**Product:** a battery-powered arm for people who have lost an arm above the elbow, controlled by the muscles of the stump. It has a powered elbow, a wrist that turns and a hand that grips.

**Who needs it**
- Limb-fitting clinics order it from our catalogue. They shape the socket to each patient; everything else is the same for every right arm. Left arms are a separate product.
- Wearers want to lift, carry and hold things at work and at home.

**Volume and cost**
- 150 arms a year.
- Factory cost up to €7,000. Tooling up to €30,000 in all.

**Elbow**
- Lifts 1 kg in the hand.
- Bends at least 120°, in 1.5 s with an empty hand.
- Holds 65 N m when locked, and stays locked without power. Lock positions at most 10° apart.
- The other hand can turn the forearm about the upper arm, and it stays where it's put.

**Wrist and hand**
- Wrist turns without end in both directions, half a turn in 2 s.
- Hand takes objects 70 mm thick and closes within 1 s.
- 100 N pinch on thin objects.
- A closed hand can be freed without power.
- Hand comes off without tools.

**Size and mass**
- At most 1,530 g with socket, battery and hand.
- Elbow axis to fingertips at most 320 mm, so that smaller adults can wear it.
- Forearm at most 95 mm deep and 80 mm wide, to go into a sleeve.

**Power**
- 14.4 V. One charge lasts 12 hours with 500 lifts of 1 kg.
- The wearer changes the battery without tools.

**Must fit**
- The standard 70 mm round face between socket and elbow.
- A shoulder harness of 25 mm webbing.

**Environment**
- Worn daily, indoors and out, but kept dry.

## Design

## What the elbow has to carry

Two load cases size the arm.

- **Lifting.** With the forearm about level, 1 kg sits up to 256 mm from the hinge: 2.5 N m. I allow 0.69 kg of forearm at 89 mm (0.6 N m) and 0.49 kg of hand at 214 mm (1.0 N m). The elbow needs about 4.1 N m.
- **Locked.** 65 N m is sixteen times that. It must not pass through the motor or the fast gears.

The length limit leaves little forearm. The wrist face lies 166 mm above the hinge, and drive, boards and rotator share that space. The battery goes into the upper arm, where the elbow needn't lift it.

## Choices that set the layout

| Question | Taken | Weighed against it | Why that loses |
|---|---|---|---|
| Turning the elbow | Crank and link | Gear on the hinge axis | With the output gear's 40.3 mm tip diameter it would stand 38 + 20.2 − 37 = 21 mm out of the forearm's front |
| Holding without power | Spur gears and a lock pin | Self-locking worm | It is under 50 % efficient: 17 mN m × 350 × 0.5 = 3.0 N m, and 4.1 are needed |
| Place of the lock | Third shaft | Crank shaft | At the same 9.3 mm radius the pin would take 7.0 kN instead of 1.5 kN |
| Fingers | One motor and two rods | A motor for each digit | 48 g more for each motor |
| Housings | Powder-printed nylon | Moulded | A mould for each would break the €30,000 tooling limit |

The hinge lies at the front edge, so the two flat fronts fold together over 135°. From 110° on a gap opens behind; a thin hood slides out to cover it.

## From motor to elbow

Four spur stages give 52/13 × 50/12 × 54/12 × 56/12 = 350. The 22 mm motor's 17 mN m becomes 5.95 N m before losses; at 72 % efficiency that is 4.3 N m.

Crank and anchor both have a radius of 22 mm, and the link is as long as the distance from hinge to crank shaft. This parallelogram passes torque on one to one over the whole travel. Only the link's force varies: 65 / 0.022 = 2.95 kN in mid-range, and 7.7 kN at the ends, where link and crank stand at 22.5°.

- **Link:** 12 × 3.42 mm, bowed by 4 mm to pass the hinge. At 7.7 kN, pull gives 188 MPa and the bow adds 376 MPa, so it is 450 HB wear steel.
- **Stay:** 3.04 mm of the same steel from the hinge pin to the crank's far end. It takes thrust past the nylon housings.
- **Last gear stage:** 65 / 0.0196 = 3.3 kN at the teeth. Hence module 0.7, a 25° pressure angle, 13.4 mm of width and case-hardening.
- **Hinge bushes:** up to 7.7 kN on 6 × 8 mm is 161 MPa. They are hardened tool steel, greased.

## A lock that stays as it was left

The third shaft turns 56/12 times as fast as the elbow. Twelve holes in its wheel give steps of 30 / 4.67 = 6.4°, or 22 positions. The pin takes 13.9 N m / 9.3 mm = 1.5 kN; on its 3.46 mm shank that is 159 MPa in shear.

A spring pushes the pin home. A small motor's cam draws it out and rests past dead centre both ways, so a power cut changes nothing in the lock. With the pin out, a raised load would fall, so a relay on the elbow board, which closes without current, shorts the elbow motor. The load turns the motor with at most 4.1 / 350 = 11.7 mN m, against 63 at stall, and the forearm sinks at no more than 112 × 11.7 / 63 = 21°/s. Against the spring, the cam needs 2.3 N × 1.7 mm = 3.9 mN m; its motor gives 10. But a held load of 4.1 N m presses the pin sideways with 94 N, and at a friction of 0.15, both in the wheel and in the pin's guide, that adds at least 28 N, or 48 mN m. The controller must therefore let the elbow motor take the load off the pin first, which is still to be tested.

## Wrist and hand

| Axis | Needs | Has |
|---|---|---|
| Wrist | 0.36 N m, for 1 kg held 32 mm off axis and the hand's own offset | 0.115 × 4 × 0.95 = 0.44 N m rated |
| Grip | 100 N near closure | 0.35 × 18.75 × 0.9 = 5.9 N m peak at the sector |

The wrist runs in a four-point bearing, 25 × 41 × 8 mm, which takes tilting in one row. A coaxial four-pole contact lets it turn without end. Six balls hold the hand's plug; a ring turned by 30° frees them. The wrist gear slips at 0.95 N m, the grip wheel at 2 N m, which limits what a blow puts on the teeth.

Four screws, 90° apart, hold the wrist's collar in the cover. Were they all within 165° round the right and rear, the cover's left front wouldn't be screwed to it, and under the locked load the hand could tear loose there.

The grip motor has a backlock and holds without current. For release, the wearer presses the pinion's end through the soft shell. It slides 3.3 mm, out of a wheel 3 mm wide, and the fingers are free to open.

## Joining the socket

A split band with a V groove draws the 70 mm flange and the socket's ring onto an acetal liner. One ring stiff enough for the load can't spring over both rims, so the band is two equal halves with two screws, which also set the friction.

## Materials and processes at 150 a year

| Pieces | Material | Process and what it asks |
|---|---|---|
| Sockets, housings, battery case, hood | PA12 | Powder printing; 0.3 mm gaps beside printed faces |
| Forearm cover | PA6-GF30 | Injection moulding; it carries the wrist, so it's glass-filled. A plain taper, with windows milled afterwards, keeps the mould simple |
| Hand shell, caps, knobs | Silicone | Rubber moulding |
| Cheeks, hinge leaf, gear case | Aluminium 7075-T6 | Milling; inside corners take the cutter's radius |
| Flange, ring, band, wrist collar | Aluminium 7075-T6 or 6061-T6 | Turning, then milling and drilling |
| Link, stay, rods | Wear steel 450 HB | Laser cutting, eyes reamed |
| Crank | 42CrMo4 | Turning, milling, hardening, grinding |
| Output gear, grip gears, most elbow pinions | 16MnCr5 | Hobbing, case-hardening |

Motors, bearings, composite bushes, cells, switches and standard screws are bought.

## Leads across moving joints

The preamplifiers' leads lie in a coil inside the socket's collar, which is meant to bear a turn each way. At the elbow, supply leads and signal ribbon cross close to the axis, with slack loops under the hinge plate. Two gain knobs and the power slider reach out through the cover.

## Assembly and service

Cheeks and link go into the upper arm's housing, and the flange is screwed on. The hinge pin then joins forearm housing, hood and stay, and an E-clip keeps it. The finished transmission is lowered in and moved sideways, its crank entering link and stay. The hand's board and the controls follow, then the cover on two coin-slotted screws, the wrist and the hand. For service, caps and knobs pull out, the wrist comes off and the cover slides away.

## Check against the brief

| Target | Verdict |
|---|---|
| 1,530 g | **Missed:** estimated 253 + 306 + 686 + 490 = 1,735 g, 13 % over. The steel wrist coupling must be hollowed out first, but it weighs only about 140 g, so other parts must be lightened too; if 205 g can't be found, will the buyer accept a heavier arm? |
| Lift 1 kg | 4.3 against 4.1 N m; little margin, to be tested |
| 120° in 1.5 s | Travel met, 135°. 6,560 rpm / 350 is 112°/s unloaded and about 101°/s with an empty hand: 1.2 s for 120°, starts and stops to be tested |
| 65 N m locked | To be tested: the last pinion's teeth are highly loaded, and the wrist hangs on the 2 mm plastic cover. Tooth stress and the cover's screw seats must be calculated first |
| Locked without power, steps to 10° | Met, 6.4° |
| Forearm turns and stays | To be tested |
| Wrist endless, half turn in 2 s | Endless: met. 85 rpm / 4 gives 1.4 s; to be tested under load |
| 70 mm object, closing in 1 s | Estimated narrowest gap 82 mm, to be tested; 55° at 96°/s is 0.6 s |
| 100 N pinch | Estimated 120 N near closure, to be tested; only about 30 N fully open |
| Release without power, hand off without tools | Hand off: met, by a thumb screw and the ring's 30° turn. Release: **missed on a hard grip**, where friction holds the pinion. The motor's 0.35 N m presses on the shaft's flat, 1.1 mm off the axis, with about 310 N; at a friction of 0.15, there and opposite, the thumb would have to push with over 90 N. A lever under the shell must multiply the thumb's push, by a ratio still to be worked out, and its longer stroke must be shown to have room there |
| 320 mm; 95 × 80 mm | Met: about 285 mm with the hand half open and 305 mm fully open, and at any finger angle no more than 166 + 64 + 84 = 314 mm; 85.5 × 71 mm |
| 14.4 V, 12 h and 500 lifts | Voltage met, 4 × 3.6 V. Lifts take 500 × 0.37 = 185 of 1,150 mAh. That leaves 965 / 12 = 80 mA on average for boards, wrist and hand, whose draw must be worked out; whole day to be tested |
| Battery change without tools | **Missed in one case:** the pack comes out only with the elbow bent. A flush pull in the cover must draw the lock pin, keep it out while the wearer bends the elbow and then let it snap home, or the forearm sinks back over the pack |
| 70 mm face, 25 mm webbing | Met: 70 mm flange, slots of 26 × 2.5 mm |
| Dry use, worn daily | Dry use: met; the arm as a whole isn't sealed. Daily wear isn't shown: gears, bushes and leads need an endurance test |
| Cost and tooling | Not costed; printed housings, a plain cover mould and laser-cut links serve them. All parts, and the moulds for cover and silicone pieces, must be priced against €7,000 and €30,000 |

Weak spots, both still open:

- A flat pack can leave the elbow locked straight, and the lock's release lies under the cover. The pull for the battery change must free it here too.
- The turntable has no stop, so many turns one way would strain the leads. It needs one that ends its travel within the turn each way meant for the coil.

The model that follows has neither the weight saving, nor the thumb's lever, nor the pull for the lock pin, nor the turntable's stop; all four must be made before its release.

design.py (build123d, millimetres) builds the pieces and their assembly, and ends with product, the parts list, where each made piece names the folder of its shop programs. Its other words: bodies: what moves as one, the first standing still; joins: how the copies of a body hold; joints: a tree, each at 0 in the pose drawn; flexible: thin and springy; stops: copies that meet at the end of a range; loops: pins that close a linkage; couples: gears, screws, belts and cables; followers: pushed along until they touch; springs: their two ends; cables: drawn only; order: each copy with the way it comes from, and how far; show: about six seconds of the product at work; stands: false if it is held, hung or bolted down; mounted: what a wall, door or bench holds; pushed: stays until it is moved on; limbs: a latch, tab or flap that bends as part of its piece; yearly: how many are made in a year; spec: the ratings, loads, sizes and flows of such a product; drives: what moves each axis; tools: tool points with their payload. Part 1 of 5:

FILE: design.py
"""Myoelectric above-elbow arm: socket, friction turntable, powered elbow with pin lock, wrist rotator and single-grip hand."""

import functools
import math
from collections import Counter, namedtuple

from build123d import *


Gear = namedtuple("Gear", "module teeth shift angle", defaults=(20,))
Bore = namedtuple("Bore", "at along d depth tap sink ream", defaults=(0, 0, False))  # tap: length of the thread; sink: width of the countersink
PITCH = {1.6: 0.35, 2: 0.4, 2.5: 0.45, 3: 0.5, 4: 0.7, 5: 0.8}
SUNK_HEAD, PAN_HEAD = {1.6: 3, 2: 4.5, 2.5: 5.6, 3: 6.7, 5: 11.2}, {2: 4, 3: 5.6}
FORMING_SCREW, FORMING_HEAD = 2.5, 4.7  # countersunk, for plastics
KEY = {2: 1.3, 2.5: 1.5, 3: 2, 5: 3}
CLEAR = {1.6: 1.8, 2: 2.2, 2.5: 2.7, 3: 3.4, 4: 4.3, 5: 5.1}
RUN, PRESS, ROOM, LEAD = 0.04, 0.025, 0.3, 0.3  # play of a running or glued fit, interference of a press fit, gap beside a sintered face, lead-in of a seat
HEX_PLAY = 0.08  # across the flats of a milled hexagon in its broached hub
CLIPS = {2.3: (6, 0.6), 4: (9, 0.7), 6: (12, 0.7), 7: (14, 0.9)}  # DIN 6799 by the groove: outside, thickness
UP, DOWN, FRONT, BACK, RIGHT, LEFT = (0, 0, 1), (0, 0, -1), (1, 0, 0), (-1, 0, 0), (0, 1, 0), (0, -1, 0)
ON, UNDER = (Align.CENTER, Align.CENTER, Align.MIN), (Align.CENTER, Align.CENTER, Align.MAX)


def sin(degrees):
    return math.sin(math.radians(degrees))


def cos(degrees):
    return math.cos(math.radians(degrees))


def polar(radius, angle, centre=(0, 0)):
    return centre[0] + radius * cos(angle), centre[1] + radius * sin(angle)


def bearing_of(a, b):
    return math.degrees(math.atan2(b[1] - a[1], b[0] - a[0]))


def tip(gear):
    return round(gear.module * (gear.teeth + 2 + 2 * gear.shift), 2)


def centres(a, b):
    return a.module * (a.teeth + b.teeth) / 2


def meshed(gear, turn, way, other):
    """The turn at which the other gear, lying that way from this one, is in mesh."""
    return (way + 180 + 180 / other.teeth - (turn - way) * gear.teeth / other.teeth) % (360 / other.teeth)


def stepped(z, *steps, edge=0.2, inside=False):
    """Corners (diameter, z) of a turned outline from z through steps (diameter, up to z), with its edges broken."""
    way, points = -1 if inside else 1, []
    for k, (d, end) in enumerate(steps):
        low, high = (min(edge, way * (d - steps[n][0]) / 2 - 0.25) if 0 <= n < len(steps) else edge for n in (k - 1, k + 1))
        low, high = (low, high) if end - z > 0.7 else (0, 0)
        points += [(d - way * 2 * low, z), (d, z + low)] if low > 0.09 else [(d, z)]
        points += [(d, end - high), (d - way * 2 * high, end)] if high > 0.09 else [(d, end)]
        z = end
    return [(round(d, 3), round(z, 3)) for d, z in points]


def sunk(at, along, screw, depth):
    return Bore(at, along, CLEAR[screw], depth, sink=SUNK_HEAD[screw] + 0.1)


def sunk_forming(at, along, depth):
    return Bore(at, along, CLEAR[FORMING_SCREW], depth, sink=FORMING_HEAD + 0.1)


def reamed(at, along, d, depth):
    """A seat with a lead-in at its mouth."""
    return Bore(at, along, d, depth, sink=round(d + 2 * LEAD, 1), ream=True)


def clip_groove(d, z):
    """The step of a turned outline that takes an E-clip, from z on."""
    return d, z + CLIPS[d][1] + 0.05


def piloted(at, along, screw, depth):
    """The hole for a screw that forms its own thread in plastic."""
    return Bore(at, along, 0.8 * screw, depth)


def tapped(at, along, screw, length):
    return Bore(at, along, screw, round(length + 3 * PITCH[screw], 1), tap=length)


# ---- Axes. The forearm's sizes count from its centre line at the hinge's height: x to the front, y to the right, z to the wrist
HINGE_HEIGHT, HINGE_X, WRIST_Z = 145, 38, 166
ELBOW_RANGE = 135
TURNTABLE_TILT, TURNTABLE_BACK, TURNTABLE_BELOW = 15, 22.5, 25.7
SOCKET_LEAN = 19
HAND_TURN = -10
GRIP_RANGE = (-21, 34)

# ---- Socket, from the turntable's face. Rows: z, back, front, half width, widest x, fullness in front and behind
SOCKET = [(-150, -7, 103, 53, 48, 0, 0), (-103, -19, 83, 48, 32, 0, 0), (-48, -30, 57, 40, 13, 0, 0), (-31, -36.3, 43, 37.5, 3, 0, 0), (-23, -36.5, 36.5, 36.5, 0, 0, 0)]
SOCKET_WALL = 2.5
CUP_POLE, CUP_DOME, CUP_MOUTH, CUP_DEPTH = (8.5, 0, -38), 36, 47, 130  # inner socket: pole, radius of the dome and of the mouth
ELECTRODES = [(0, 52), (0, 66), (180, 45), (180, 58), (90, 55)]  # over biceps and triceps, and the ground: angle, depth
PREAMPLIFIERS, PREAMPLIFIER = [(0, 36), (180, 30)], (12, 16, 4)
ELECTRODE_SEAT = 3.6
CUP_PLATE, LEAD_NOTCH = (-52, -49.5), 6  # the inner socket's second bearing in the outer one
SOCKET_SCREWS, SOCKET_SEAT, SOCKET_INSERT, SOCKET_BOSS = (35, -115), 49.7, 46, 10  # across the socket
STRAP_LOOP, STRAP_SLOT = (34, 6, (8, 15)), (26, 2.5)  # for the 25 mm webbing of a shoulder harness: width, height, ends above the mouth
ELECTRODE = [(2.3, -7), (3, -6.65), (3, -1.7), (2.3, -1.5), (2.3, 0), (10, 0), (10, 0.6), (8.6, 1.4), (6, 2.1), (3, 2.4)]

# ---- Turntable: the standard 70 mm socket face
FLANGE_D, FLANGE_NECK, FLANGE_FACE, FLANGE_PILOT, FLANGE_BOSS = 70, 65, -4.6, 32, -8.6
FLANGE = [(FLANGE_PILOT - 1, FLANGE_BOSS), (FLANGE_PILOT - RUN, FLANGE_BOSS + 0.5), (FLANGE_PILOT - RUN, FLANGE_FACE), (FLANGE_NECK, FLANGE_FACE), (FLANGE_NECK, -3.6), (FLANGE_D - 0.6, -3.6), (FLANGE_D, -3.3), (FLANGE_D, -1.9), (FLANGE_NECK, -1.2), (FLANGE_NECK, 0)]
FLANGE_RECESS, FLANGE_WINDOW, HARNESS_SCREWS = (30, 3.5), (7.1, 14.2), 9.08  # for a 15-way micro-D of MIL-DTL-83513
HARNESS_FLANGE, HARNESS_SHELL, HARNESS_BODY = (7.6, 22.5, 1.2), (4.7, 12.3, 4), (6.8, 13.6, 6)
LINER_FACE, LINER_PILOT = -5.4, 38
LINER, LINER_BORE = stepped(-8.4, (LINER_PILOT - 0.08, LINER_FACE), (59, FLANGE_FACE)), stepped(-8.4, (FLANGE_PILOT, FLANGE_FACE), inside=True)
RING_D, KNURL, KNURL_TEETH, KNURL_DEPTH, RING_FACE, RING_NECK, RING_RIM = 73, (-23, -13.3), 144, 0.3, -10.1, 55, 60
RING = stepped(KNURL[0], (RING_D, KNURL[1]), (RING_D - 1.4, -12.5), (RING_D + 1, RING_FACE), edge=0.3) + [(RING_NECK, RING_FACE), (RING_NECK, -7.7), (RING_RIM, -7), (RING_RIM, LINER_FACE - 0.3), (RING_RIM - 0.6, LINER_FACE)]
RING_SEAT, SOCKET_COLLAR = (62, -13.5), (56.6, -32.5)  # the socket's thick collar (bore, end) is glued up into the ring's seat, and screwed to it
RING_BORE = stepped(KNURL[0], RING_SEAT, (49, -8.8), (LINER_PILOT, LINER_FACE), edge=0.4, inside=True)
RING_SCREWS = [polar(33.6, way) for way in range(30, 360, 60)]  # under the band
BAND_D, BAND_Z, BAND_SLIT, BAND_SCREW, BAND_LUG, BAND_SEAT = 77, (-9.8, -0.3), 1.6, (35, -6.6), 7.5, (4.8, 22)
BAND = stepped(BAND_Z[0], (BAND_D, BAND_Z[1]), edge=0.5)
BAND_GROOVE = [(FLANGE_NECK + 0.6, -3.9), (FLANGE_D + 0.6, -3.9), (FLANGE_D + 0.6, -1.98), (FLANGE_NECK + 0.6, -1.28)]
BAND_BORE = [(RING_NECK + 1, BAND_Z[0]), (RING_NECK + 0.6, BAND_Z[0] + 0.2), (RING_NECK + 0.6, -7.62), (RING_RIM + 0.6, -6.92), (RING_RIM + 0.6, FLANGE_FACE - 0.3), (FLANGE_NECK + 0.6, FLANGE_FACE - 0.3),
             (FLANGE_NECK + 0.6, BAND_Z[1] - 0.2), (FLANGE_NECK + 1, BAND_Z[1])]

# ---- Humeral section, from the hinge's middle
HUMERAL_R, HUMERAL_HALF, HUMERAL_CORNER, HUMERAL_WALL = 54, 28, 16, 2.2
HUMERAL_END, HUMERAL_SEAM, COLLAR = -8, -27, (73, 1.5)
HUMERAL_FRONT = 90 - ELBOW_RANGE  # its front meets the forearm's at full flexion
FACET_TOP, FACET_SIDE, FACET_FRONT, FACET_ROUND = 8, 25, 10.5, 3
PLATE_THICK, PLATE, PLATE_SCREWS = 1.5, [(8.5, -24), (28.3, -10), (28.3, 10), (8.5, 24)], [(22, -11), (22, 11)]  # down the front, across
PLATE_LIP = 1  # the housing's lip under the plate keeps this thickness: recess and plate end parallel to the turntable's face
LEAD_WINDOW = (21, 30), (-6, 6), (-1, 3)  # under the plate, from the turntable's middle
KNUCKLE_R, KNUCKLE_GAP, HINGE_PIN_D, HINGE_PIN_END, HINGE_HALF, HINGE_BUSH, HINGE_CLIP = 5.5, 0.85, 6, 4, 33.5, (6, 8, 8), 4
CHEEK_Y, CHEEK_THICK, CHEEK_FOOT, CHEEK_SCREWS, CHEEK_WINDOW = 19.8, 8, (-12.5, 24.5), (-8, 19.5), 10
CHEEK_EAR, CHEEK_HEEL, CHEEK_DOWELS, CHEEK_DOWEL = 7, 11, (-2, 14), (2, 6)
CLEVIS_WIDE, CLEVIS_CUTTER, CLEVIS_PATH = 3.6, 40, [(-14.5, 28), (8, 24.6)]
STOP_PAD, STOP_AT, STOP_LAND, LEAD_Y = (8, 2), (5.2, 42), (1.3, 10.5, 36.5, 47.5), (2.5, 4)  # extension stop: pads, and the height, half width and ends of the land round them
PORT_AT, PORT_SCREWS, PORT_CAP, BUTTON_BEZEL = (9, 8), 6.5, (22, 9.5, 3), (16, 11, 3.5)  # the place counts from the turntable's middle
SHELL_SCREWS = [(-28.6, 43.7), (-39, -31.3)]  # under their heads
HOUSING_SCREWS, HOUSING_BOSS = (18.5, 10.5), (3.5, 8)  # up through the flange, from the turntable's middle; half width and height of their bosses

# ---- Battery, from the hinge's middle
CELL, CELL_AT, CELL_COUNT = (34, 50, 5.6), (-28.3, 1), 4
SEPARATOR, SWELL_PAD, LID_LIP = 0.3, (28, 44, 2), (1.2, 1.6, 0.15)  # a sheet between each two cans, which are poles; foam that leaves them 8 % to swell; the lid's lip: wall, height, glue gap
PACK_HALF, PACK_FLOOR, PACK_ENDS, PACK_WING, PACK_WALL = 14, -9.8, (-25.5, 27.5), (-28, 39.2), 1.4
CELL_Y = [PACK_HALF - PACK_WALL - k * (CELL[2] + SEPARATOR) for k in range(CELL_COUNT)]  # their right faces
LATCH_ARM, LATCH_THICK, LATCH_STROKE, LATCH_SLIT, LATCH_CATCH, LATCH_BARB, NAIL_NOTCH = (-10, 11), 1.4, 1.9, 0.6, (-9.5, -4), (-33.3, 1.3), 5
NAIL_SCOOP = (-43.5, -40.3), (-6, 6), (29.5, 40)  # its rear wall is the ledge by which a nail draws the pack out
CONTACT_Z, CONTACT_LEDGE, CONTACT_BLOCK, CONTACT_SCREWS = 32.5, -21, (3, 26, 7), 10.5
CONTACT_PIN = [(1.6, -5.5), (1.6, -3), (2.4, -3), (2.4, 0), (3.2, 0), (3.2, 0.6), (2.4, 0.6), (2.4, 1.5), (1.3, 1.5), (1.3, 2.6), (0.6, 3)]  # pressed in by half its stroke
PAD_Y, PAD, PROTECTOR, PROTECTOR_TOP = 3.5, [(2, -2), (2, 0), (4, 0), (4, 0.75), (1, 1)], (3, 20, 7), 34.8

# ---- Forearm. Rows as for the socket
FOREARM = [(-40, -4, 37, 30, 25, 0.9, 0.35), (-34, -14, 37, 32.5, 20, 0.9, 0.35), (-25, -27.5, 37, 34.5, 12, 0.9, 0.25), (-14, -37.5, 37, 35.3, 6, 0.9, 0.2), (0, -42, 37, 35.5, 4, 0.9, 0.2),
           (24, -40.5, 37, 35.5, 3, 0.95, 0.15), (45, -37.5, 36.7, 34.3, 2, 0.7, 0.1), (70, -35, 34.7, 33, 0.5, 0.3, 0.04), (104, -30.8, 30.3, 30.4, 0, 0, 0), (164, -29.55, 29.55, 29.55, 0, 0, 0)]
FOREARM_WALL, COVER_END, LIP_SLANT = 2, 161, 32
COVER_ROUND, SEAM_ROUND, LIP_ROUND = 1.2, 0.8, 1.2  # of their outer edges
SEAM, SEAM_GAP = [(50, 45), (25, 45), (-25, 12), (-50, 12)], 0.3
TONGUE_HIGH, TAB_HALF, TAB_TOP, CASE_SEAT = 6, 13, 52, 4
COIN_FRONT, COIN_BACK, COIN_HEAD, COIN_SLOT = (36.2, 53.5), (-39.5, 31), 9, (1.2, 1)  # at the rims of their heads
COIN_SHOULDER, COIN_GRIP = 6, 2.9  # cone and shoulder fill the cover's whole wall, and the shoulder seats on leaf or insert
COVER_INSERT_X = COIN_BACK[0] + COIN_GRIP
COIN_SCREW = [(3.1, -7.2), (4, -6.75), (4, -4.3), (3, -4), (3, -COIN_GRIP), (COIN_SHOULDER - RUN, -COIN_GRIP), (COIN_SHOULDER - RUN, (COIN_SHOULDER - RUN - COIN_HEAD) / 2), (COIN_HEAD, 0), (COIN_HEAD, 0.2), (7, 0.6), (4, 0.85)]
KNOB_Z, KNOB_D, KNOB_SEAT = 90, 10, 27.6
KNOB_STEM = [(3.2, -3.7), (4.7, -2.9), (4.7, -2.5), (4, -2.5), (4, 0)]  # its soft barb holds it in the potentiometer
KNOB = [*KNOB_STEM, (KNOB_D - 2, 0), (KNOB_D - 1.4, 2.2), (KNOB_D, 2.4), (KNOB_D, 3), (8.6, 3.9), (6, 4.6), (3, 4.9)]  # a nail under its rim pulls it out, to free the cover
SLIDER_Z, SLIDER_X, SLIDER_HIGH, SLIDER_BAR, SLIDER_TRAVEL = 99, (7.5, 19.5), 6, 15.3, 2
CAP_R, CAP_PEG_X, WINDOW_GAP = 31.8, 11, 0.5
CAP_PEG = [(2.4, 19.3), (3.8, 20.8), (3.8, 21.5), (2.6, 21.5), (2.6, 27.6)]
LEAF_HALF, LEAF_NECK, LEAF_FACE, LEAF_BACK, LEAF_SCREWS = 15.5, (30, 10.5), 34.5, 32, (13, 14)
LEAF_HEAD, LEAF_BOLTS, LEAF_SPOT = (28.5, 31.8, 64), (5.5, 60), 7  # back, face and top; across and height; the cover screw's seat
FRONT_MARK = 4, 0.2  # a shallow round between the leaf's screws
LEAD_HOOK = (31, 35), (-20.5, -11.5), (38, 42)

# ---- Hood, about the hinge. It lies inside the forearm's rear lip; from 110 degrees on a pin in the drum draws it out over the gap that opens there
HOOD_GAP, HOOD_WALL, HOOD_BACK, HOOD_OUT = 1.5, 1.2, 187, 25  # off the drum; the way of its rear edge; how far it comes out
HOOD_SIDE = HUMERAL_HALF + KNUCKLE_GAP, HUMERAL_HALF + KNUCKLE_GAP + HOOD_WALL
HOOD_PIN, HOOD_PIN_WAY, CATCH_HALF = (2, 6), 104, 5
HOOD_CATCH = [HOOD_PIN_WAY + ELBOW_RANGE - HOOD_OUT + way for way in (1.1, 3)]
HOOD_EYE, HOOD_ANCHOR, HOOD_SPRING_Y = polar(HUMERAL_R + 3.2, HOOD_BACK - 4, (HINGE_X, 0)), (-33, 21), 9
HOOD_SPRING = dict(wire=0.32, outer=4, active_coils=48, free_length=21, fitted_length=round(math.dist(HOOD_EYE, HOOD_ANCHOR), 2))

# ---- Transmission, 350 to 1. Its pieces lie in the side view (x, z); their own z points to the left
MOTOR_PINION, FIRST_WHEEL = Gear(0.5, 13, 0.3), Gear(0.5, 52, -0.3)
FIRST_PINION, SECOND_WHEEL = Gear(0.4, 12, 0.35), Gear(0.4, 50, -0.35)
SECOND_PINION, LOCK_WHEEL = Gear(0.5, 12, 0.35), Gear(0.5, 54, -0.35)
THIRD_PINION, OUTPUT_GEAR = Gear(0.7, 12, 0.2, 25), Gear(0.7, 56, -0.2, 25)  # case-hardened, for the locked load
THIRD_WAY, SECOND_WAY, FIRST_WAY, MOTOR_WAY, LOCK_WAY = 129, 41, 122, 82, 165  # each shaft as seen from the slower one
OUTPUT_AT = (7, 73)
THIRD_AT = polar(centres(THIRD_PINION, OUTPUT_GEAR), THIRD_WAY, OUTPUT_AT)
SECOND_AT = polar(centres(SECOND_PINION, LOCK_WHEEL), SECOND_WAY, THIRD_AT)
FIRST_AT = polar(centres(FIRST_PINION, SECOND_WHEEL), FIRST_WAY, SECOND_AT)
MOTOR_AT = polar(centres(MOTOR_PINION, FIRST_WHEEL), MOTOR_WAY, FIRST_AT)
CASE_OUT, CASE_IN, LID_IN, LID_OUT = -14, -10, 11.5, 15.5
OUTPUT_TEETH, THIRD_TEETH, LOCK_TEETH, SECOND_TEETH, SECOND_WHEEL_TEETH, FIRST_TEETH, FAST_TEETH = (-9.5, 3.9), (-9.6, 4.2), (7.5, 11), (7.2, 11.2), (4.2, 7.2), (3.8, 7.4), (15.8, 18.3)
OUTPUT_HUB, OUTPUT_SPAN, OUTPUT_SET_SCREW = 16, (CASE_IN + 0.1, 10), (210, 7)
OUTPUT_BUSHES, THIRD_BUSHES = [(12, 14, 4), (8, 10, 4)], [(6, 8, 4), (5, 7, 4)]
SECOND_BEARING, FIRST_BEARING = (3, 8, 3, 4.5), (3, 7, 3, 4.3)  # bore, outside, width, inner ring
WAVE_WASHER, BEARING_SLIP = (5.6, 0.08, 0.5), 0.03  # bore, sheet, height. It preloads the bearings, whose outer rings are tight in the lid and slide in the case
CRANK_R, CRANK_THICK, CRANK_FACE, CRANK_ENDS, CRANK_HEX, LOCK_HEX, JOINT_PIN = 22, 3.75, -14.2, (11, 7.5), 10, 6, 8
PIN_CLIP, PIN_HEAD, JOURNAL_CLIP, JOURNAL_HEAD, WHEEL_CLIP = 6, -23.4, 7, -29.35, 2.3
LINK_THICK, LINK_WIDE, LINK_EYE, LINK_BOW, GAUGE, GAUGE_AT = 3.42, 12, 7, (13, 4), (10, 6, 0.3), 52
LINK_WAY, LINK_LONG = bearing_of((HINGE_X, 0), OUTPUT_AT), math.dist((HINGE_X, 0), OUTPUT_AT)  # link and crank form a parallelogram with the forearm
CRANK_WAY = LINK_WAY + (180 - ELBOW_RANGE) / 2
ANCHOR_AT = polar(CRANK_R, CRANK_WAY)
STAY_Y, STAY_THICK, STAY_WAIST, STAY_EYE, STAY_BUSH = 23.85, 3.04, ((18, 36), 8), 9, (10, 12, 4)
STAY_WEB, STAY_FILLET = [(38, -5.4), (20, 0), (10.4, 34), (25.6, 38), (34.6, 13), (34.6, 0)], 12  # the line of its pull stays in the metal
STAY_NOTCH = 12  # its eye runs out through the housing's front edge up to here
STAY_IN = STAY_Y + STAY_THICK - STAY_BUSH[2]
BUFFER, BUFFER_AT, BUFFER_PIN = (4, 6, 3.8), (18.7, 57.5), (4, 8)  # the crank meets it at full flexion, before the housing meets the band
THIRD_TURN = meshed(OUTPUT_GEAR, CRANK_WAY, THIRD_WAY, THIRD_PINION)
SECOND_TURN = meshed(LOCK_WHEEL, THIRD_TURN, SECOND_WAY, SECOND_PINION)
FIRST_TURN = meshed(SECOND_WHEEL, SECOND_TURN, FIRST_WAY, FIRST_PINION)
MOTOR_TURN = meshed(FIRST_WHEEL, FIRST_TURN, MOTOR_WAY, MOTOR_PINION)
SENSOR, SENSOR_SHAFT, SENSOR_FLAT = (11, 12, 2.2), (4, 3.5), 1.5
PIN_GROOVE, JOURNAL_GROOVE = -CHEEK_Y - LINK_THICK / 2 - CLIPS[PIN_CLIP][1] - 0.2, -STAY_Y - STAY_THICK - CLIPS[JOURNAL_CLIP][1] - 0.15
CRANK_SHAFT = stepped(JOURNAL_HEAD, (JOURNAL_CLIP + 1.2, JOURNAL_GROOVE), clip_groove(JOURNAL_CLIP, JOURNAL_GROOVE), (STAY_BUSH[0] - RUN, 0.1 - STAY_IN), (12, CRANK_FACE - CRANK_THICK), (2 * (CRANK_R + CRANK_ENDS[1]), CRANK_FACE),
                      (OUTPUT_BUSHES[0][0] - RUN, OUTPUT_SPAN[1]), (9.5, LID_IN - 0.1), (OUTPUT_BUSHES[1][0] - RUN, LID_OUT - 0.1), (SENSOR_SHAFT[0] - RUN, LID_OUT + SENSOR[2]))
THIRD_NECK = 6.9
THIRD_SHAFT = stepped(CASE_OUT + 0.1, (6 - RUN, CASE_IN + 0.1), (THIRD_NECK, THIRD_TEETH[0]), (tip(THIRD_PINION), THIRD_TEETH[1]), (THIRD_NECK, LOCK_TEETH[1]), (5 - RUN, LID_OUT - 0.1))
FAST_SHOULDER = CASE_IN + WAVE_WASHER[2]
SECOND_SHAFT = stepped(FAST_SHOULDER - 3, (3, FAST_SHOULDER), (3.9, SECOND_WHEEL_TEETH[0]), (4 + PRESS, SECOND_TEETH[0]), (tip(SECOND_PINION), SECOND_TEETH[1]), (4, LID_IN), (3, LID_IN + 3))
FIRST_SHAFT = stepped(FAST_SHOULDER - 3, (3, FAST_SHOULDER), (4, FIRST_TEETH[0]), (tip(FIRST_PINION), FIRST_TEETH[1]), (4, LID_IN), (3, FAST_TEETH[1]), clip_groove(WHEEL_CLIP, FAST_TEETH[1]), (3, FAST_TEETH[1] + 1.4))
MOTOR, MOTOR_BOSS, MOTOR_SHAFT, MOTOR_SCREWS = (22, 32), 8, (3, 2.5), 7.5  # its pinion passes the seat of its boss
GUARD_ROOM, GUARD_WALL, GUARD_TOP, GUARD_LUG, GUARD_RIB, GUARD_SCREWS = 0.5, 1, 19.7, 1.5, (130.5, 133.5), [(-16.5, 101), (-7, 133.2)]
CASE_BACK = -23.2
CASE = [(-21, 43), (0, 43), (12, 50), (22, 55), (28.5, 55), (28.5, 64), (13, 97), (13, 119), (7, 119), (-1, 117.6), (-8, 117.6), (CASE_BACK, 111), (CASE_BACK, 84), (-21, 70)]
POSTS = [[(-21, 43), (0, 43), (0, 51), (-21, 51)], [(22, 55), (28.5, 55), (28.5, 64), (26.4, 64), (21, 56.5)], [(6.5, 113.2), (13, 113.2), (13, 119), (7, 119)], [(CASE_BACK, 102), (-13, 105.5), (-13, 111), (CASE_BACK, 111)]]
LOCK_BOSS, LOCK_BOSS_TOP = [(CASE_BACK, 85), (-14, 85), (-13.7, 92), (-13, 95), (-13, 111), (CASE_BACK, 111)], 7.1
LID = [(-17, 43), (0, 43), (12, 50), (22, 55), (28, 55), (28, 62), (12.8, 95), (12.8, 131), (6, 140), (-6, 140), (-11, 131), (-11, 117), (-19.6, 111), (-19.6, 60)]
LID_SCREWS, LID_DOWELS, LID_DOWEL, CASE_BOLTS = [(-3.5, 47), (9.7, 116.1), (-16.3, 107.8)], [(-9, 47), (25.2, 57.8)], (2.5, 6), (5.5, 47)

# ---- Lock: a pin in 12 holes of the third shaft's wheel gives 22 positions of the elbow
# The cam rests on its stop past dead centre both ways, without current. One way it holds the pin out; the other way it stands clear, so that the spring alone snaps the pin into the next hole
LOCK_R, LOCK_HOLES, LOCK_PIN_D, LOCK_BODY_D, LOCK_FLOOR, LOCK_STEM, LOCK_TRAVEL = 9.3, 12, 3.5, 5, -12.5, 2.5, 3
LOCK_AT = polar(LOCK_R, LOCK_WAY, THIRD_AT)
LOCK_COLLAR, LOCK_BODY, LOCK_NECK, LOCK_MOTOR = (-8.6, -7.4), (-2.4, LOCK_TEETH[0] - LOCK_TRAVEL), (1.4, -21.2, -17.4), (6, 19, 1.5)
LOCK_CAM_D, LOCK_CAM_HUB, LOCK_STUD, LOCK_THROW, LOCK_SWING, LOCK_CAM_FACE, LOCK_CAM_THICK, CAM_STOP = 5, 2.8, (1.5, 1.3), 1.7, 105, 2.7, 2.5, (1.5, 4)
LOCK_OVERRUN = 0.5  # the withdrawn pin's shoulder stands off the guide's floor, so that the cam can pass its dead centre
LOCK_PIN = stepped(LOCK_NECK[1] - 1, (LOCK_STEM - 0.1, LOCK_NECK[1]), LOCK_NECK[::2], (LOCK_STEM - 0.1, LOCK_FLOOR + LOCK_OVERRUN), (3.2, LOCK_COLLAR[0]), (LOCK_BODY_D - RUN, LOCK_COLLAR[1]), (2.5, LOCK_BODY[0]),
                   (LOCK_BODY_D - RUN, LOCK_BODY[1]), (LOCK_PIN_D - RUN, LOCK_BOSS_TOP), edge=0.3)  # with the cover off, a nail pulls it out by the neck of its stem
LOCK_SPRING = dict(wire=0.32, outer=4.6, active_coils=6, free_length=14, fitted_length=round(LOCK_COLLAR[0] - LOCK_FLOOR, 2))  # 1.6 N with the pin home, 2.3 N with it out: a soft rate, for millions of strokes
LOCK_MOTOR_AT = LOCK_AT[0] - LOCK_THROW * (1 + cos(LOCK_SWING)) / 2, LOCK_AT[1] + LOCK_CAM_FACE + LOCK_CAM_THICK + 0.2, LOCK_COLLAR[1] + LOCK_STUD[0] / 2 + LOCK_THROW * sin(LOCK_SWING)
LOCK_SENSOR, SENSOR_FORK, SENSOR_SEAT = (4.8, 5.5, 2.6), (3.6, 3), (0.5, 9, 1.6)  # its beam passes beside the stem's neck only when the pin is home; seat: depth, length, corners

# ---- Boards and controls
BOARD_THICK, BOARD_LIFT = 1.2, 2.5
ELBOW_BOARD, ELBOW_BOARD_SCREWS = [(-21, 38), (-2, 38), (22, 53), (22, 84), (10, 93), (-18, 93), (-21, 80)], [(-15.5, 52), (-14.5, 79), (18.5, 62)]
ELBOW_PLUGS = {"battery": (5.5, 52.5), "socket": (-6, 43), "gauge": (-17, 61), "flexion": (-17, 70.5), "lock": (-14, 88), "motor": (-5.5, 88), "hand": (4, 88), "switch": (14.2, 81.3), "angle": (18, 71.5), "extension": (-5, 80)}
HAND_PLUGS = {"elbow": (-14, 119), "rotator": (-14, 136), "hand": (4, 137)}
HAND_BOARD_SEAT, HAND_BOARD, HAND_BOARD_SCREWS = 13, [(-19, 112.5), (19, 112.5), (19, 141), (-19, 141)], [(-1, 116.1), (8, 116.1)]  # y, z
HAND_BOARD_X = HAND_BOARD_SEAT + BOARD_LIFT
CARRIER_R, CARRIER_Z, CARRIER_SEAT, POT_Y = (25.3, 27.6), (91, 105), 3, 25.1
SWITCH, SWITCH_AT = (6.6, 12.7, 6.4), (18.3, 1, 102.4)

# ---- Wrist, from the wrist face. The collar takes a rotator of the standard 50 mm size
COLLAR_D, COLLAR_RIM, COLLAR_END, MOUNT_D, WRIST_BEARING, BEARING_Z = 54.8, 59, -15, 53, (25, 41, 8, 30.6), -14
BEARING_TOP = BEARING_Z + WRIST_BEARING[2]  # a four-point bearing takes the hand's tilting moment
WRIST_COLLAR = stepped(COLLAR_END, (COLLAR_D, COVER_END - WRIST_Z), (COLLAR_RIM, 0), edge=0.5)
WRIST_COLLAR_BORE = stepped(COLLAR_END, (WRIST_BEARING[1] - 0.01, BEARING_TOP), (38, 0), edge=0.3, inside=True)
COLLAR_SCREWS, COLLAR_HEAD, MOUNT_SCREWS = ((50, 140, 230, 320), -10.5), 5.6, ((5, 125, 245), 23.8)
WRIST_PINION, WRIST_GEAR, ROTATOR_WAY, WRIST_TEETH = Gear(0.6, 12, 0.35), Gear(0.6, 48, -0.35), 190, (-18.3, -15.1)
ROTATOR_AT, MOUNT_FLOOR, ROTATOR_SCREWS = polar(centres(WRIST_PINION, WRIST_GEAR), ROTATOR_WAY), (-21.5, -19), 4.5
ROTATOR_SIZE, ROTATOR_SHAFT = (12, 10, 25), (3, 2.5)
PINION_SET_BACK = 0.3  # from the shaft's end: the pinion runs midway between the collar's face and the mount's floor
PLUG_D, PLUG_SEAT, BALLS, BALL_D, BALL_Z, BALL_R = 30, -3.2, 6, 4, 3.7, 16  # greased
SPIGOT, WRIST_CLUTCH, CIRCLIP = (12, -20.8), (12, 13, 3), (11.5, 1)  # the gear slips on its tolerance ring before the rotator is harmed; circlip: groove, thickness
ROTOR_D, ROTOR_FLANGE, KEY_WAY, KEY_Z, KEY_PIN, KEYWAY = 36, (38, 6, 7.2), 45, 1.8, (2, 6), (2.4, 13.8, 7)  # the flange keeps the lock ring on; keyway: width, floor, mouth
ROTOR = [*stepped(SPIGOT[1], (SPIGOT[0] - RUN, WRIST_TEETH[0] - CIRCLIP[1] - 0.1), (CIRCLIP[0], WRIST_TEETH[0]), (SPIGOT[0] - RUN, BEARING_Z), edge=0.3)[:-1], (SPIGOT[0] + 0.6, BEARING_Z),
         *stepped(BEARING_Z, (WRIST_BEARING[0] + 0.01, BEARING_TOP), (28, -5.7), edge=0.3), (29.4, -5), *stepped(-5, (ROTOR_D, ROTOR_FLANGE[1]), (ROTOR_FLANGE[0], ROTOR_FLANGE[2]), edge=0.3)]  # its inside corners are eased for the quench
ROTOR_BORE = [(8.6, SPIGOT[1]), (8, SPIGOT[1] + 0.3), (8, PLUG_SEAT - 0.3), (8.6, PLUG_SEAT), (PLUG_D - 1.4, PLUG_SEAT), (PLUG_D, PLUG_SEAT + 0.7), (PLUG_D, 6.9), (PLUG_D + 0.6, 7.2)]
COUPLING_D, DISC, DISC_GROOVE = 43, (7.5, 13), (42.4, 9.4, 10)
LOCK_RING, LOCK_RING_BORE = [(COUPLING_D - 1, 0.4), (COUPLING_D, 0.9), (COUPLING_D, 5.7), (COUPLING_D - 3, 7.2)], stepped(0.4, (ROTOR_D + 0.1, ROTOR_FLANGE[1] - 0.1), (ROTOR_FLANGE[0] + 0.3, 7.2), edge=0.2, inside=True)
RELEASE_TURN, RAMP, THUMB_SCREW_WAY, THUMB_SCREW_SEAT = 30, (10, 17.2), 225, 0.9  # the turn that brings the pockets before the balls; where their ramps begin, and the balls' radius in them
THUMB_SCREW = [(2.3, 0), (2.3, 0.9), (3, 1.25), (3, 4.25), (2.3, 4.45), (2.3, 5.7), (5.9, 5.7), (6.3, 5.9), (6.3, 8.4), (5.7, 8.7)]
PLUG, PLUG_BORE = stepped(PLUG_SEAT, (PLUG_D - RUN, DISC[0]), edge=0.8), stepped(PLUG_SEAT, (12, DISC[0]), edge=0.3, inside=True)
PLUG_SCREWS, POST_D, POST_SEAT, SLEEVE = ((0, 180, 270), 11.6), 5.5, -24, (PLUG_SEAT, 5.5)  # four-pole coaxial contact, whose sprung wipers bridge 0.3 of play
WELLS = [(20, -20), (13, SPIGOT[1] - ROOM)]  # in the rotator's mount, for the circlip and the spigot's end
LUG_X, LUG_Y, LUG_TOP, LUG_BOLTS = 7.5, -7.5, 20.5, (4.3, 16.8)
LUG_PLAY = 0.2  # the slot between the lugs takes the motor plate at the thickest that its sheet is rolled
HAND_BASE = stepped(DISC[0] - 1.5, (12 - RUN, DISC[0]), (COUPLING_D, DISC_GROOVE[1]), DISC_GROOVE[::2], (COUPLING_D, DISC[1]), (41.4, LUG_TOP), edge=0.8)

# ---- Hand, from the wrist face: x to the palm, y to the index finger. Palm rows: z, back, palm side, little-finger edge, index edge, fullness, angle of the first point
PALM = [(19, -35, 30, -39, 35, 2, -90), (27, -34.5, 31.5, -39, 37.5, 2.05, -92), (43, -34, 29, -40.5, 38, 2.1, -98), (60.5, -33.5, 15, -42, 37.5, 2.3, -88), (68.5, -30.5, 4.5, -42, 39, 2.7, -75)]
KNUCKLES = [((-19, -38, 76), (-4, -37, 73)), ((-21, -22, 80), (-5, -21, 74)), ((-23, -2, 83), (-5, -2, 79)), ((-22, 18, 84), (-5, 18, 81)), ((-18, 35, 82), (0, 35, 79))]  # webs, behind and in front
FINGERS = [[(-4, -30, 83, 7.8), (10, -30, 90, 6.5), (22, -30, 93, 5.8), (29, -30, 94, 4.6)],  # little finger to index finger: x, y, z, radius at each joint
           [(-4, -11, 89, 8.5), (16, -11, 98, 7.3), (31, -11, 102, 6.8), (39, -11, 103, 5.4)],
           [(-3, 8, 95, 8.8), (19, 8, 105.5, 8), (36, 8, 110, 7.6), (45.5, 8, 111.5, 6)],
           [(3, 26, 94, 9.6), (24, 26, 105, 8.2), (39, 26, 109.5, 7.2), (48, 26, 111.5, 5.8)]]
THUMB = [(36, 14, 48.5, 18), (54, 15, 55, 14.6), (67.5, 16, 66, 11.2), (79, 16.5, 77.5, 11), (91.5, 16.5, 83, 6.8), (99, 16.5, 85, 0)]
NAIL = [THUMB[3], (87, 16.5, 81), THUMB[4], (96, 16.5, 84), THUMB[5]]  # the thumb's line under its nail
CREASE_R, CREASE_DEPTH, CREASE_SPAN, ROOT_SPAN = 1.2, 0.5, 60, 35
CREASES = ([[(path, joint, way * (CREASE_SPAN if joint else ROOT_SPAN)) for way in (-1, 0, 1)] for path in FINGERS for joint in range(3)]  # start, middle and end, each as digit, joint, way round it
           + [[(path, joint, middle + way * CREASE_SPAN) for way in (-1, 0, 1)] for path, joint, middle in ((THUMB, 1, -120), (THUMB, 2, -150), (NAIL, 1, 0))]
           + [[(NAIL, joint, way * (CREASE_SPAN + 10)) for joint in (1, 2, 3)] for way in (-1, 1)])
SHELL_WALL, CUFF_THICK = 2.5, 2.2

# ---- Grip drive, 19 to 1 after the gear motor. Its pieces lie in the hand's side view; their own z points to the little finger
# The sector runs free on the finger shaft and pushes the thumb by a rod. A second rod, which comes to its dead centre as the hand closes, brings the fingers to where the thumb's pad meets their tips.
GRIP_PINION, GRIP_WHEEL, COUNTER_PINION, SECTOR = Gear(0.5, 12, 0.35), Gear(0.5, 50, -0.35), Gear(0.8, 12, 0.35), Gear(0.8, 54, -0.35)
FINGER_AT, THUMB_AT, COUNTER_WAY, GRIP_MOTOR_WAY = (-13, 64), (52, 54), -77, -26
COUNTER_AT = polar(centres(COUNTER_PINION, SECTOR), COUNTER_WAY, FINGER_AT)
GRIP_MOTOR_AT = polar(centres(GRIP_PINION, GRIP_WHEEL), GRIP_MOTOR_WAY, COUNTER_AT)
COUNTER_TURN = meshed(SECTOR, 0, COUNTER_WAY, COUNTER_PINION)
GRIP_MOTOR_TURN = meshed(GRIP_WHEEL, COUNTER_TURN, GRIP_MOTOR_WAY, GRIP_PINION)
GRIP_MOTOR, GRIP_MOTOR_BOSS, GRIP_MOTOR_SCREWS, GRIP_SHAFT, GRIP_SHAFT_LONG = (16, 48), (7.6, 0.7), 6.5, (3, 2.5), 10.5
CHASSIS_THICK, DIGIT_THICK, ROD_THICK, DIGIT_GAP = 3.42, 4.76, 1.9, 0.12
MOTOR_PLATE_Z = -5.4  # the stack, each by its face toward the index finger
THUMB_CHEEK_Z = MOTOR_PLATE_Z - DIGIT_THICK
MIDDLE_Z = THUMB_CHEEK_Z - DIGIT_GAP
FINGER_ROD_Z = MIDDLE_Z - DIGIT_GAP - ROD_THICK
SECTOR_Z = FINGER_ROD_Z - DIGIT_GAP - DIGIT_THICK
THUMB_ROD_Z = SECTOR_Z - DIGIT_GAP - ROD_THICK
CHASSIS_IN = THUMB_ROD_Z - DIGIT_GAP
OUTER_PLATE_Z, INDEX_Z = CHASSIS_IN - CHASSIS_THICK, -FINGERS[3][0][1] - DIGIT_THICK / 2
CHASSIS = [(-LUG_X, DISC[1]), (LUG_X, DISC[1]), (LUG_X, LUG_TOP + CUFF_THICK), (15, LUG_TOP + CUFF_THICK), (18, 54), (7, 56), (1, 66.5), (-8, 72), (-21, 72), (-21, 50), (-13, LUG_TOP + CUFF_THICK), (-LUG_X, LUG_TOP + CUFF_THICK)]
THUMB_ARM, THUMB_EYE, THUMB_CHEEK_PITCH = ((4, 48.5), 5.5), 5.5, 9  # root and half width of the arms that carry the thumb's axle
FINGER_BUSH, SECTOR_BUSH, THUMB_BUSH, COUNTER_BUSH, WHEEL_BUSH, COUNTER_HEX, COUNTER_CLIP = (8, 10, 3), (8, 10, 8.8), (5, 7, 8.8), (4, 5.5, 3), (6, 8, 3), 5, 4
GRIP_TEETH, SECTOR_SPAN, HUB_R, CROSS_PIN = (OUTER_PLATE_Z - 3.2, OUTER_PLATE_Z - 0.2), (-117, -47), 7.5, (3, 14)
FINGER_WIDE, FINGER_TIP, THUMB_WIDE, FINGER_WIRE = (9, 8.2, 6.2), (2.5, 3.7), 8, 2.5  # a finger at its root, middle and last joint; a fingertip: radius, and how far short of the last joint
THUMB_TIP, THUMB_SLEEVE, SLEEVE_LONG = (7.6, 3.1), (7.5, 7), 10  # radii at the thumb's last joint and beyond it, and back from it
FINGER_LIFT, THUMB_KNEE = 0.2, (64, 57.5)  # the fingers lie above the shell's middle lines; the thumb is bowed away from the shell's web
GRIP_CLUTCH, HUB_FLANGE = (16, 17.5, 3), (19, GRIP_TEETH[0] - 0.6)  # the wheel slips on its tolerance ring before a blow on the thumb harms the gears
# Safety release: the pinion's hub ends under the shell. Pressed there, it slides along the motor's shaft out of the wheel, and the hand falls open without power
CAGE_FLANGE, CAGE_NOSE, CAGE_WINDOW, RELEASE_D, RELEASE_TRAVEL, RELEASE_PLAY = (17, 2.5), (9, GRIP_TEETH[0] - 2.1), (2.3, 3.4), 5, 3.3, 0.12  # the window's floor from the axis, and its width
GRIP_MOTOR_Z = CHASSIS_IN + CAGE_FLANGE[1]
RELEASE_SPRING = dict(wire=0.3, outer=4.2, active_coils=3, free_length=8.3, fitted_length=round(GRIP_MOTOR_Z - GRIP_MOTOR_BOSS[1] - GRIP_TEETH[1], 2))
STOP_R, STOP_PIN, STOP_LUG = 10.2, (4, 20), (11.2, 35)  # the sector's flank meets the pin when the pads are closed, its lug (reach, angle) when the hand is open
STOP_HALF = math.degrees(math.asin(STOP_PIN[0] / 2 / STOP_R))
STOP_PIN_AT, STOP_LUG_WAY = polar(STOP_R, SECTOR_SPAN[1] + GRIP_RANGE[1] + STOP_HALF, FINGER_AT), SECTOR_SPAN[1] + GRIP_RANGE[1] - GRIP_RANGE[0] + 2 * STOP_HALF
LEVER_PIN, LEVER_EYE, ROD_EYE, ROD_KNEE = (3, 6), 3.5, 3, (14, 51.5)  # the finger rod is bowed under the hollow of the palm
THUMB_ROD_ENDS, FINGER_ROD_ENDS = (polar(15.5, -78, FINGER_AT), polar(9.5, -102, THUMB_AT)), (polar(10, -90, FINGER_AT), polar(7, 149, THUMB_AT))
COUNTER_TEETH, COUNTER_GROOVE = (SECTOR_Z - DIGIT_GAP, FINGER_ROD_Z), HUB_FLANGE[1] - CLIPS[COUNTER_CLIP][1] - 0.1
COUNTERSHAFT = stepped(COUNTER_GROOVE - 1, (COUNTER_HEX - 0.1, COUNTER_GROOVE), clip_groove(COUNTER_CLIP, COUNTER_GROOVE), (WHEEL_BUSH[0] - RUN, CHASSIS_IN + 0.1), (8, COUNTER_TEETH[0]), (tip(COUNTER_PINION), COUNTER_TEETH[1]),
                       (6.5, MOTOR_PLATE_Z - 0.1), (COUNTER_BUSH[0] - RUN, MOTOR_PLATE_Z + 3.1))
FINGER_SHAFT = stepped(INDEX_Z - 0.5, (8 - RUN, 0), (6, 33), edge=0.4)
THUMB_AXLE = stepped(OUTER_PLATE_Z, (4.5 + PRESS, CHASSIS_IN), (THUMB_BUSH[0] - RUN, THUMB_CHEEK_Z), (4.5 + PRESS, MOTOR_PLATE_Z))
HAND_SWITCH, HAND_SWITCH_AT = (4.4, 8.6, 4), (-24, -8)

# ---- Frames
ARM = Pos(0, 0, HINGE_HEIGHT)
ELBOW = ARM * Pos(HINGE_X, 0, 0)
TILTED = Rot(0, -TURNTABLE_TILT, 0) * Pos(-TURNTABLE_BACK, 0, -TURNTABLE_BELOW)
TURNTABLE = ELBOW * TILTED
LEANING = Pos(*CUP_POLE) * Rot(0, -SOCKET_LEAN, 0)
HUMERAL_FACE = Plane(origin=(0, 0, 0), x_dir=(cos(HUMERAL_FRONT), 0, sin(HUMERAL_FRONT)), z_dir=(-sin(HUMERAL_FRONT), 0, cos(HUMERAL_FRONT)))
WRIST = ARM * Pos(0, 0, WRIST_Z)
HAND = WRIST * Rot(0, 0, HAND_TURN)


def side(at=(0, 0), left=0, turn=0):
    """The place of a piece that lies in the side view, with its z to the left."""
    return Pos(at[0], -left, at[1]) * Rot(90, 0, turn)


def facing(at, way):
    return Plane(origin=at, z_dir=way).location


def spot(place, *at):
    return tuple((place * Pos(*at)).position)


def heading(place, way):
    return tuple((place * Pos(*way)).position - place.position)


def tilted(x, z):
    """A point of the turntable's frame in the side view of the humeral section."""
    return spot(TILTED, x, 0, z)[::2]


def radial(angle, radius, z):
    return facing((*polar(radius, angle), z), (*polar(1, angle), 0))


def cup_wall(angle, depth):
    """A place on the inner socket's outside, z outward."""
    taper = (CUP_MOUTH - CUP_DOME) / (CUP_DEPTH - CUP_DOME)
    return LEANING * Rot(0, 0, angle) * Pos(CUP_DOME + taper * (depth - CUP_DOME) + 0.3, 0, -depth) * Rot(0, 90 - math.degrees(math.atan(taper)), 0)


def port_place(way):
    """The data port's place on the left, the lock button's on the right, z outward."""
    return TILTED * Pos(PORT_AT[0], way * HUMERAL_HALF, PORT_AT[1]) * Rot(-90 * way, 0, 0)


# ---- Shapes that several pieces use
def half_section(outside, inside=None):
    inside = inside or [(0, outside[0][1]), (0, outside[-1][1])]
    with BuildSketch(Plane.XZ) as sketch:
        Polygon(*[(d / 2, z) for d, z in outside + inside[::-1]], align=None)
    return sketch.sketch


def outline(points, radius=0, plane=Plane.XY):
    with BuildSketch(plane) as sketch:
        Polygon(*points, align=None)
        if radius:
            fillet(sketch.vertices(), radius)
    return sketch.sketch


def strip(points, width, radius):
    """A band with round ends along a bent line."""
    with BuildSketch() as sketch:
        with BuildLine():
            FilletPolyline(*points, radius=radius)
            offset(amount=width / 2)
        make_face()
    return sketch.sketch


def web(a, a_radius, b, b_radius):
    """Two circles and the straight web between them."""
    way, lean = bearing_of(a, b), math.degrees(math.acos((a_radius - b_radius) / math.dist(a, b)))
    with BuildSketch() as sketch:
        with BuildLine():
            near = ThreePointArc(polar(a_radius, way + lean, a), polar(a_radius, way + 180, a), polar(a_radius, way - lean, a))
            far = ThreePointArc(polar(b_radius, way - lean, b), polar(b_radius, way, b), polar(b_radius, way + lean, b))
            Line(near @ 1, far @ 0)
            Line(far @ 1, near @ 0)
        make_face()
    return sketch.sketch


def block(x, y, z):
    return Solid.make_box(x[1] - x[0], y[1] - y[0], z[1] - z[0], Plane(origin=(x[0], y[0], z[0])))


def rod(place, d, start, end):
    return Solid.make_cylinder(d / 2, end - start, Plane(place * Pos(0, 0, start)))

def across(points, y0, y1):
    """An outline of the side view, drawn across the arm."""
    return Solid.extrude(Face(Wire.make_polygon([(x, y0, z) for x, z in points])), (0, y1 - y0, 0))


def drilled(*bores):
    """Takes drilled holes out of the piece in hand, each with its thread's length, countersink and drill point."""
    for b in bores:
        core = b.d - PITCH[b.d] if b.tap else b.d
        mouth = [(b.sink, 0.5), (b.sink, 0), (b.d, (b.d - b.sink) / 2)] if b.sink else [(b.d, 0.5)]
        corners = [(0, 0.5), *mouth, *([(b.d, -b.tap), (core, -b.tap)] if b.tap else []), (core, -b.depth), (0, -b.depth - 0.3 * core)]
        drill = Solid.revolve(Face(Wire.make_polygon([(d / 2, 0, z) for d, z in corners])), 360, Axis.Z)
        add(facing(b.at, -Vector(b.along)) * drill, mode=Mode.SUBTRACT)


def backlash(gear):
    return round(0.08 * gear.module, 3)


def tooth_gaps(gear, z=0):
    """What the hob takes from a blank to leave involute teeth; a tooth points along x."""
    pitch = gear.module * gear.teeth / 2
    base, root, top = pitch * cos(gear.angle), tip(gear) / 2 - 2.25 * gear.module, tip(gear) / 2 + 0.1 * gear.module
    involute = lambda r: math.tan(a := math.acos(min(base / r, 1))) - a
    thick = gear.module * (math.pi / 2 + 2 * gear.shift * sin(gear.angle) / cos(gear.angle)) - backlash(gear)
    half = lambda r: math.degrees(thick / 2 / pitch + involute(pitch) - involute(r))
    start, step, edges = max(root, base), 360 / gear.teeth, []
    for tooth in range(gear.teeth):
        at = lambda r, way, next=0: (*polar(r, (tooth + next) * step + way * half(r)), z)
        edges += [Edge.make_three_point_arc(*[at(r, way) for r in (start, (start + top) / 2, top)]) for way in (-1, 1)]
        bottom = [at(start, 1), *([at(root, 1), at(root, -1, 1)] if root < start else []), at(start, -1, 1)]
        edges += [Edge.make_line(a, b) for a, b in [(at(top, -1), at(top, 1)), *zip(bottom, bottom[1:])]]
    return Face(Wire.make_circle(top + 1, Plane.XY.offset(z)), [Wire(edges)])


def hexagon(flats, z=0, stock=0, corner=0):
    """A hexagon, or what is cut from round stock to leave it."""
    with BuildSketch(Plane.XY.offset(z)) as sketch:
        if stock:
            Circle(stock / 2 + 1)
        RegularPolygon(flats / 2, 6, major_radius=False, mode=Mode.SUBTRACT if stock else Mode.ADD)
        if corner:
            fillet(sketch.vertices(), corner)
    return sketch.sketch


def d_shape(d, flat, play=0):
    with BuildSketch() as sketch:
        Circle((d + play) / 2)
        with Locations((0, flat + play / 2)):
            Rectangle(d, d, mode=Mode.SUBTRACT)
    return sketch.sketch


ROUND = [(1, 0), (1, 0.331), (0.866, 0.631), (0.631, 0.866), (0.331, 1), (0, 1)]  # a quarter of a section, from round to nearly square
SQUARE = [(1, 0), (1, 0.8), (1, 1), (1, 1), (0.8, 1), (0, 1)]


def limb_section(z, back, front, half, mid, full_front, full_back):
    quarters = (front, full_front, 1, 1), (back, full_back, 1, -1), (back, full_back, -1, 1), (front, full_front, -1, -1)
    return Wire([Edge.make_bezier(*[(mid + (x - mid) * (a + (c - a) * full), hand * half * (b + (d - b) * full), z) for (a, b), (c, d) in zip(ROUND, SQUARE)][::way]) for x, full, hand, way in quarters])


def limb(rows, wall=0, count=30):
    """A smooth body through rows, on curves that never overshoot them; with a wall, the room inside it."""
    steps = [b[0] - a[0] for a, b in zip(rows, rows[1:])]
    rates = [[(v - u) / h for u, v in zip(a, b)] for a, b, h in zip(rows, rows[1:], steps)]
    slopes = [rates[0], *([2 * p * q / (p + q) if p * q > 0 else 0 for p, q in zip(a, b)] for a, b in zip(rates, rates[1:])), rates[-1]]
    rows = [(r[0], *(r[k] + way * wall * math.hypot(1, s[k]) for k, way in ((1, 1), (2, -1), (3, -1))), *r[4:]) for r, s in zip(rows, slopes)]
    sections = []
    for n in range(count):
        s, k = n * sum(steps) / (count - 1), 0
        while k < len(steps) - 1 and s > steps[k]:
            s, k = s - steps[k], k + 1
        t, h = s / steps[k], steps[k]
        sections.append(limb_section(*[(1 + 2 * t) * (1 - t) ** 2 * a + t * (1 - t) ** 2 * h * p + t * t * (3 - 2 * t) * b + t * t * (t - 1) * h * q for a, b, p, q in zip(rows[k], rows[k + 1], slopes[k], slopes[k + 1])]))
    return Solid.make_loft(sections)


@functools.cache
def forearm_body(wall=0):
    return limb(FOREARM, wall, 36)


@functools.cache
def socket_body(wall=0):
    return limb(SOCKET, wall, 16)


def above_seam(lift=0, top=COVER_END):
    return across([(x, z + lift) for x, z in SEAM] + [(SEAM[-1][0], top), (SEAM[0][0], top)], -50, 50)


def outward(path, k, angle):
    """The way out from a digit's joint, at that angle round it."""
    along = (Vector(path[min(k + 1, len(path) - 1)][:3]) - Vector(path[max(k - 1, 0)][:3])).normalized()
    out = Vector(0, 1, 0).cross(along).normalized()
    return out * cos(angle) + along.cross(out) * sin(angle)


def hand_cage():
    """The hand's skin as a net of four-sided fields: palm rows, a tube for each finger, and the thumb out of the palm."""
    spots, fields = [], []

    def ring(points):
        spots.extend(Vector(p) for p in points)
        return list(range(len(spots) - len(points), len(spots)))

    def tube(a, b):
        fields.extend((a[k - 1], a[k], b[k], b[k - 1]) for k in range(len(a)))
        return b

    def around(path, k, first, count):
        return ring([Vector(path[k][:3]) + outward(path, k, a) * path[k][3] for a in range(first, first + 360, 360 // count)])

    bulge = lambda v, n: math.copysign(abs(v) ** (2 / n), v)
    rows = [ring([((x0 + x1) / 2 + (x1 - x0) / 2 * bulge(cos(a), n), (y0 + y1) / 2 + (y1 - y0) / 2 * bulge(sin(a), n), z) for a in range(first, first + 360, 36)]) for z, x0, x1, y0, y1, n, first in PALM]
    rows.append(ring([palm for back, palm in KNUCKLES] + [back for back, palm in KNUCKLES[::-1]]))
    for a, b in zip(rows, rows[1:]):
        tube(a, b)
    top = rows[-1]
    for k, path in enumerate(FINGERS):
        last = [top[k], top[k + 1], top[8 - k], top[9 - k]]
        for joint in range(len(path)):
            last = tube(last, around(path, joint, -45, 4))
        fields.append(tuple(last))
    low, mid, high = rows[1:4]
    fields[:] = [f for f in fields if mid[3] not in f]
    last = [low[2], low[3], low[4], mid[4], high[4], high[3], high[2], mid[2]]
    for joint in range(len(THUMB) - 1):
        last = tube(last, around(THUMB, joint, -45, 8))
    spots[mid[3]] = Vector(THUMB[-1][:3])
    fields.extend((last[k - 1], last[k], last[k + 1], mid[3]) for k in range(0, 8, 2))
    return spots, fields, rows[0]
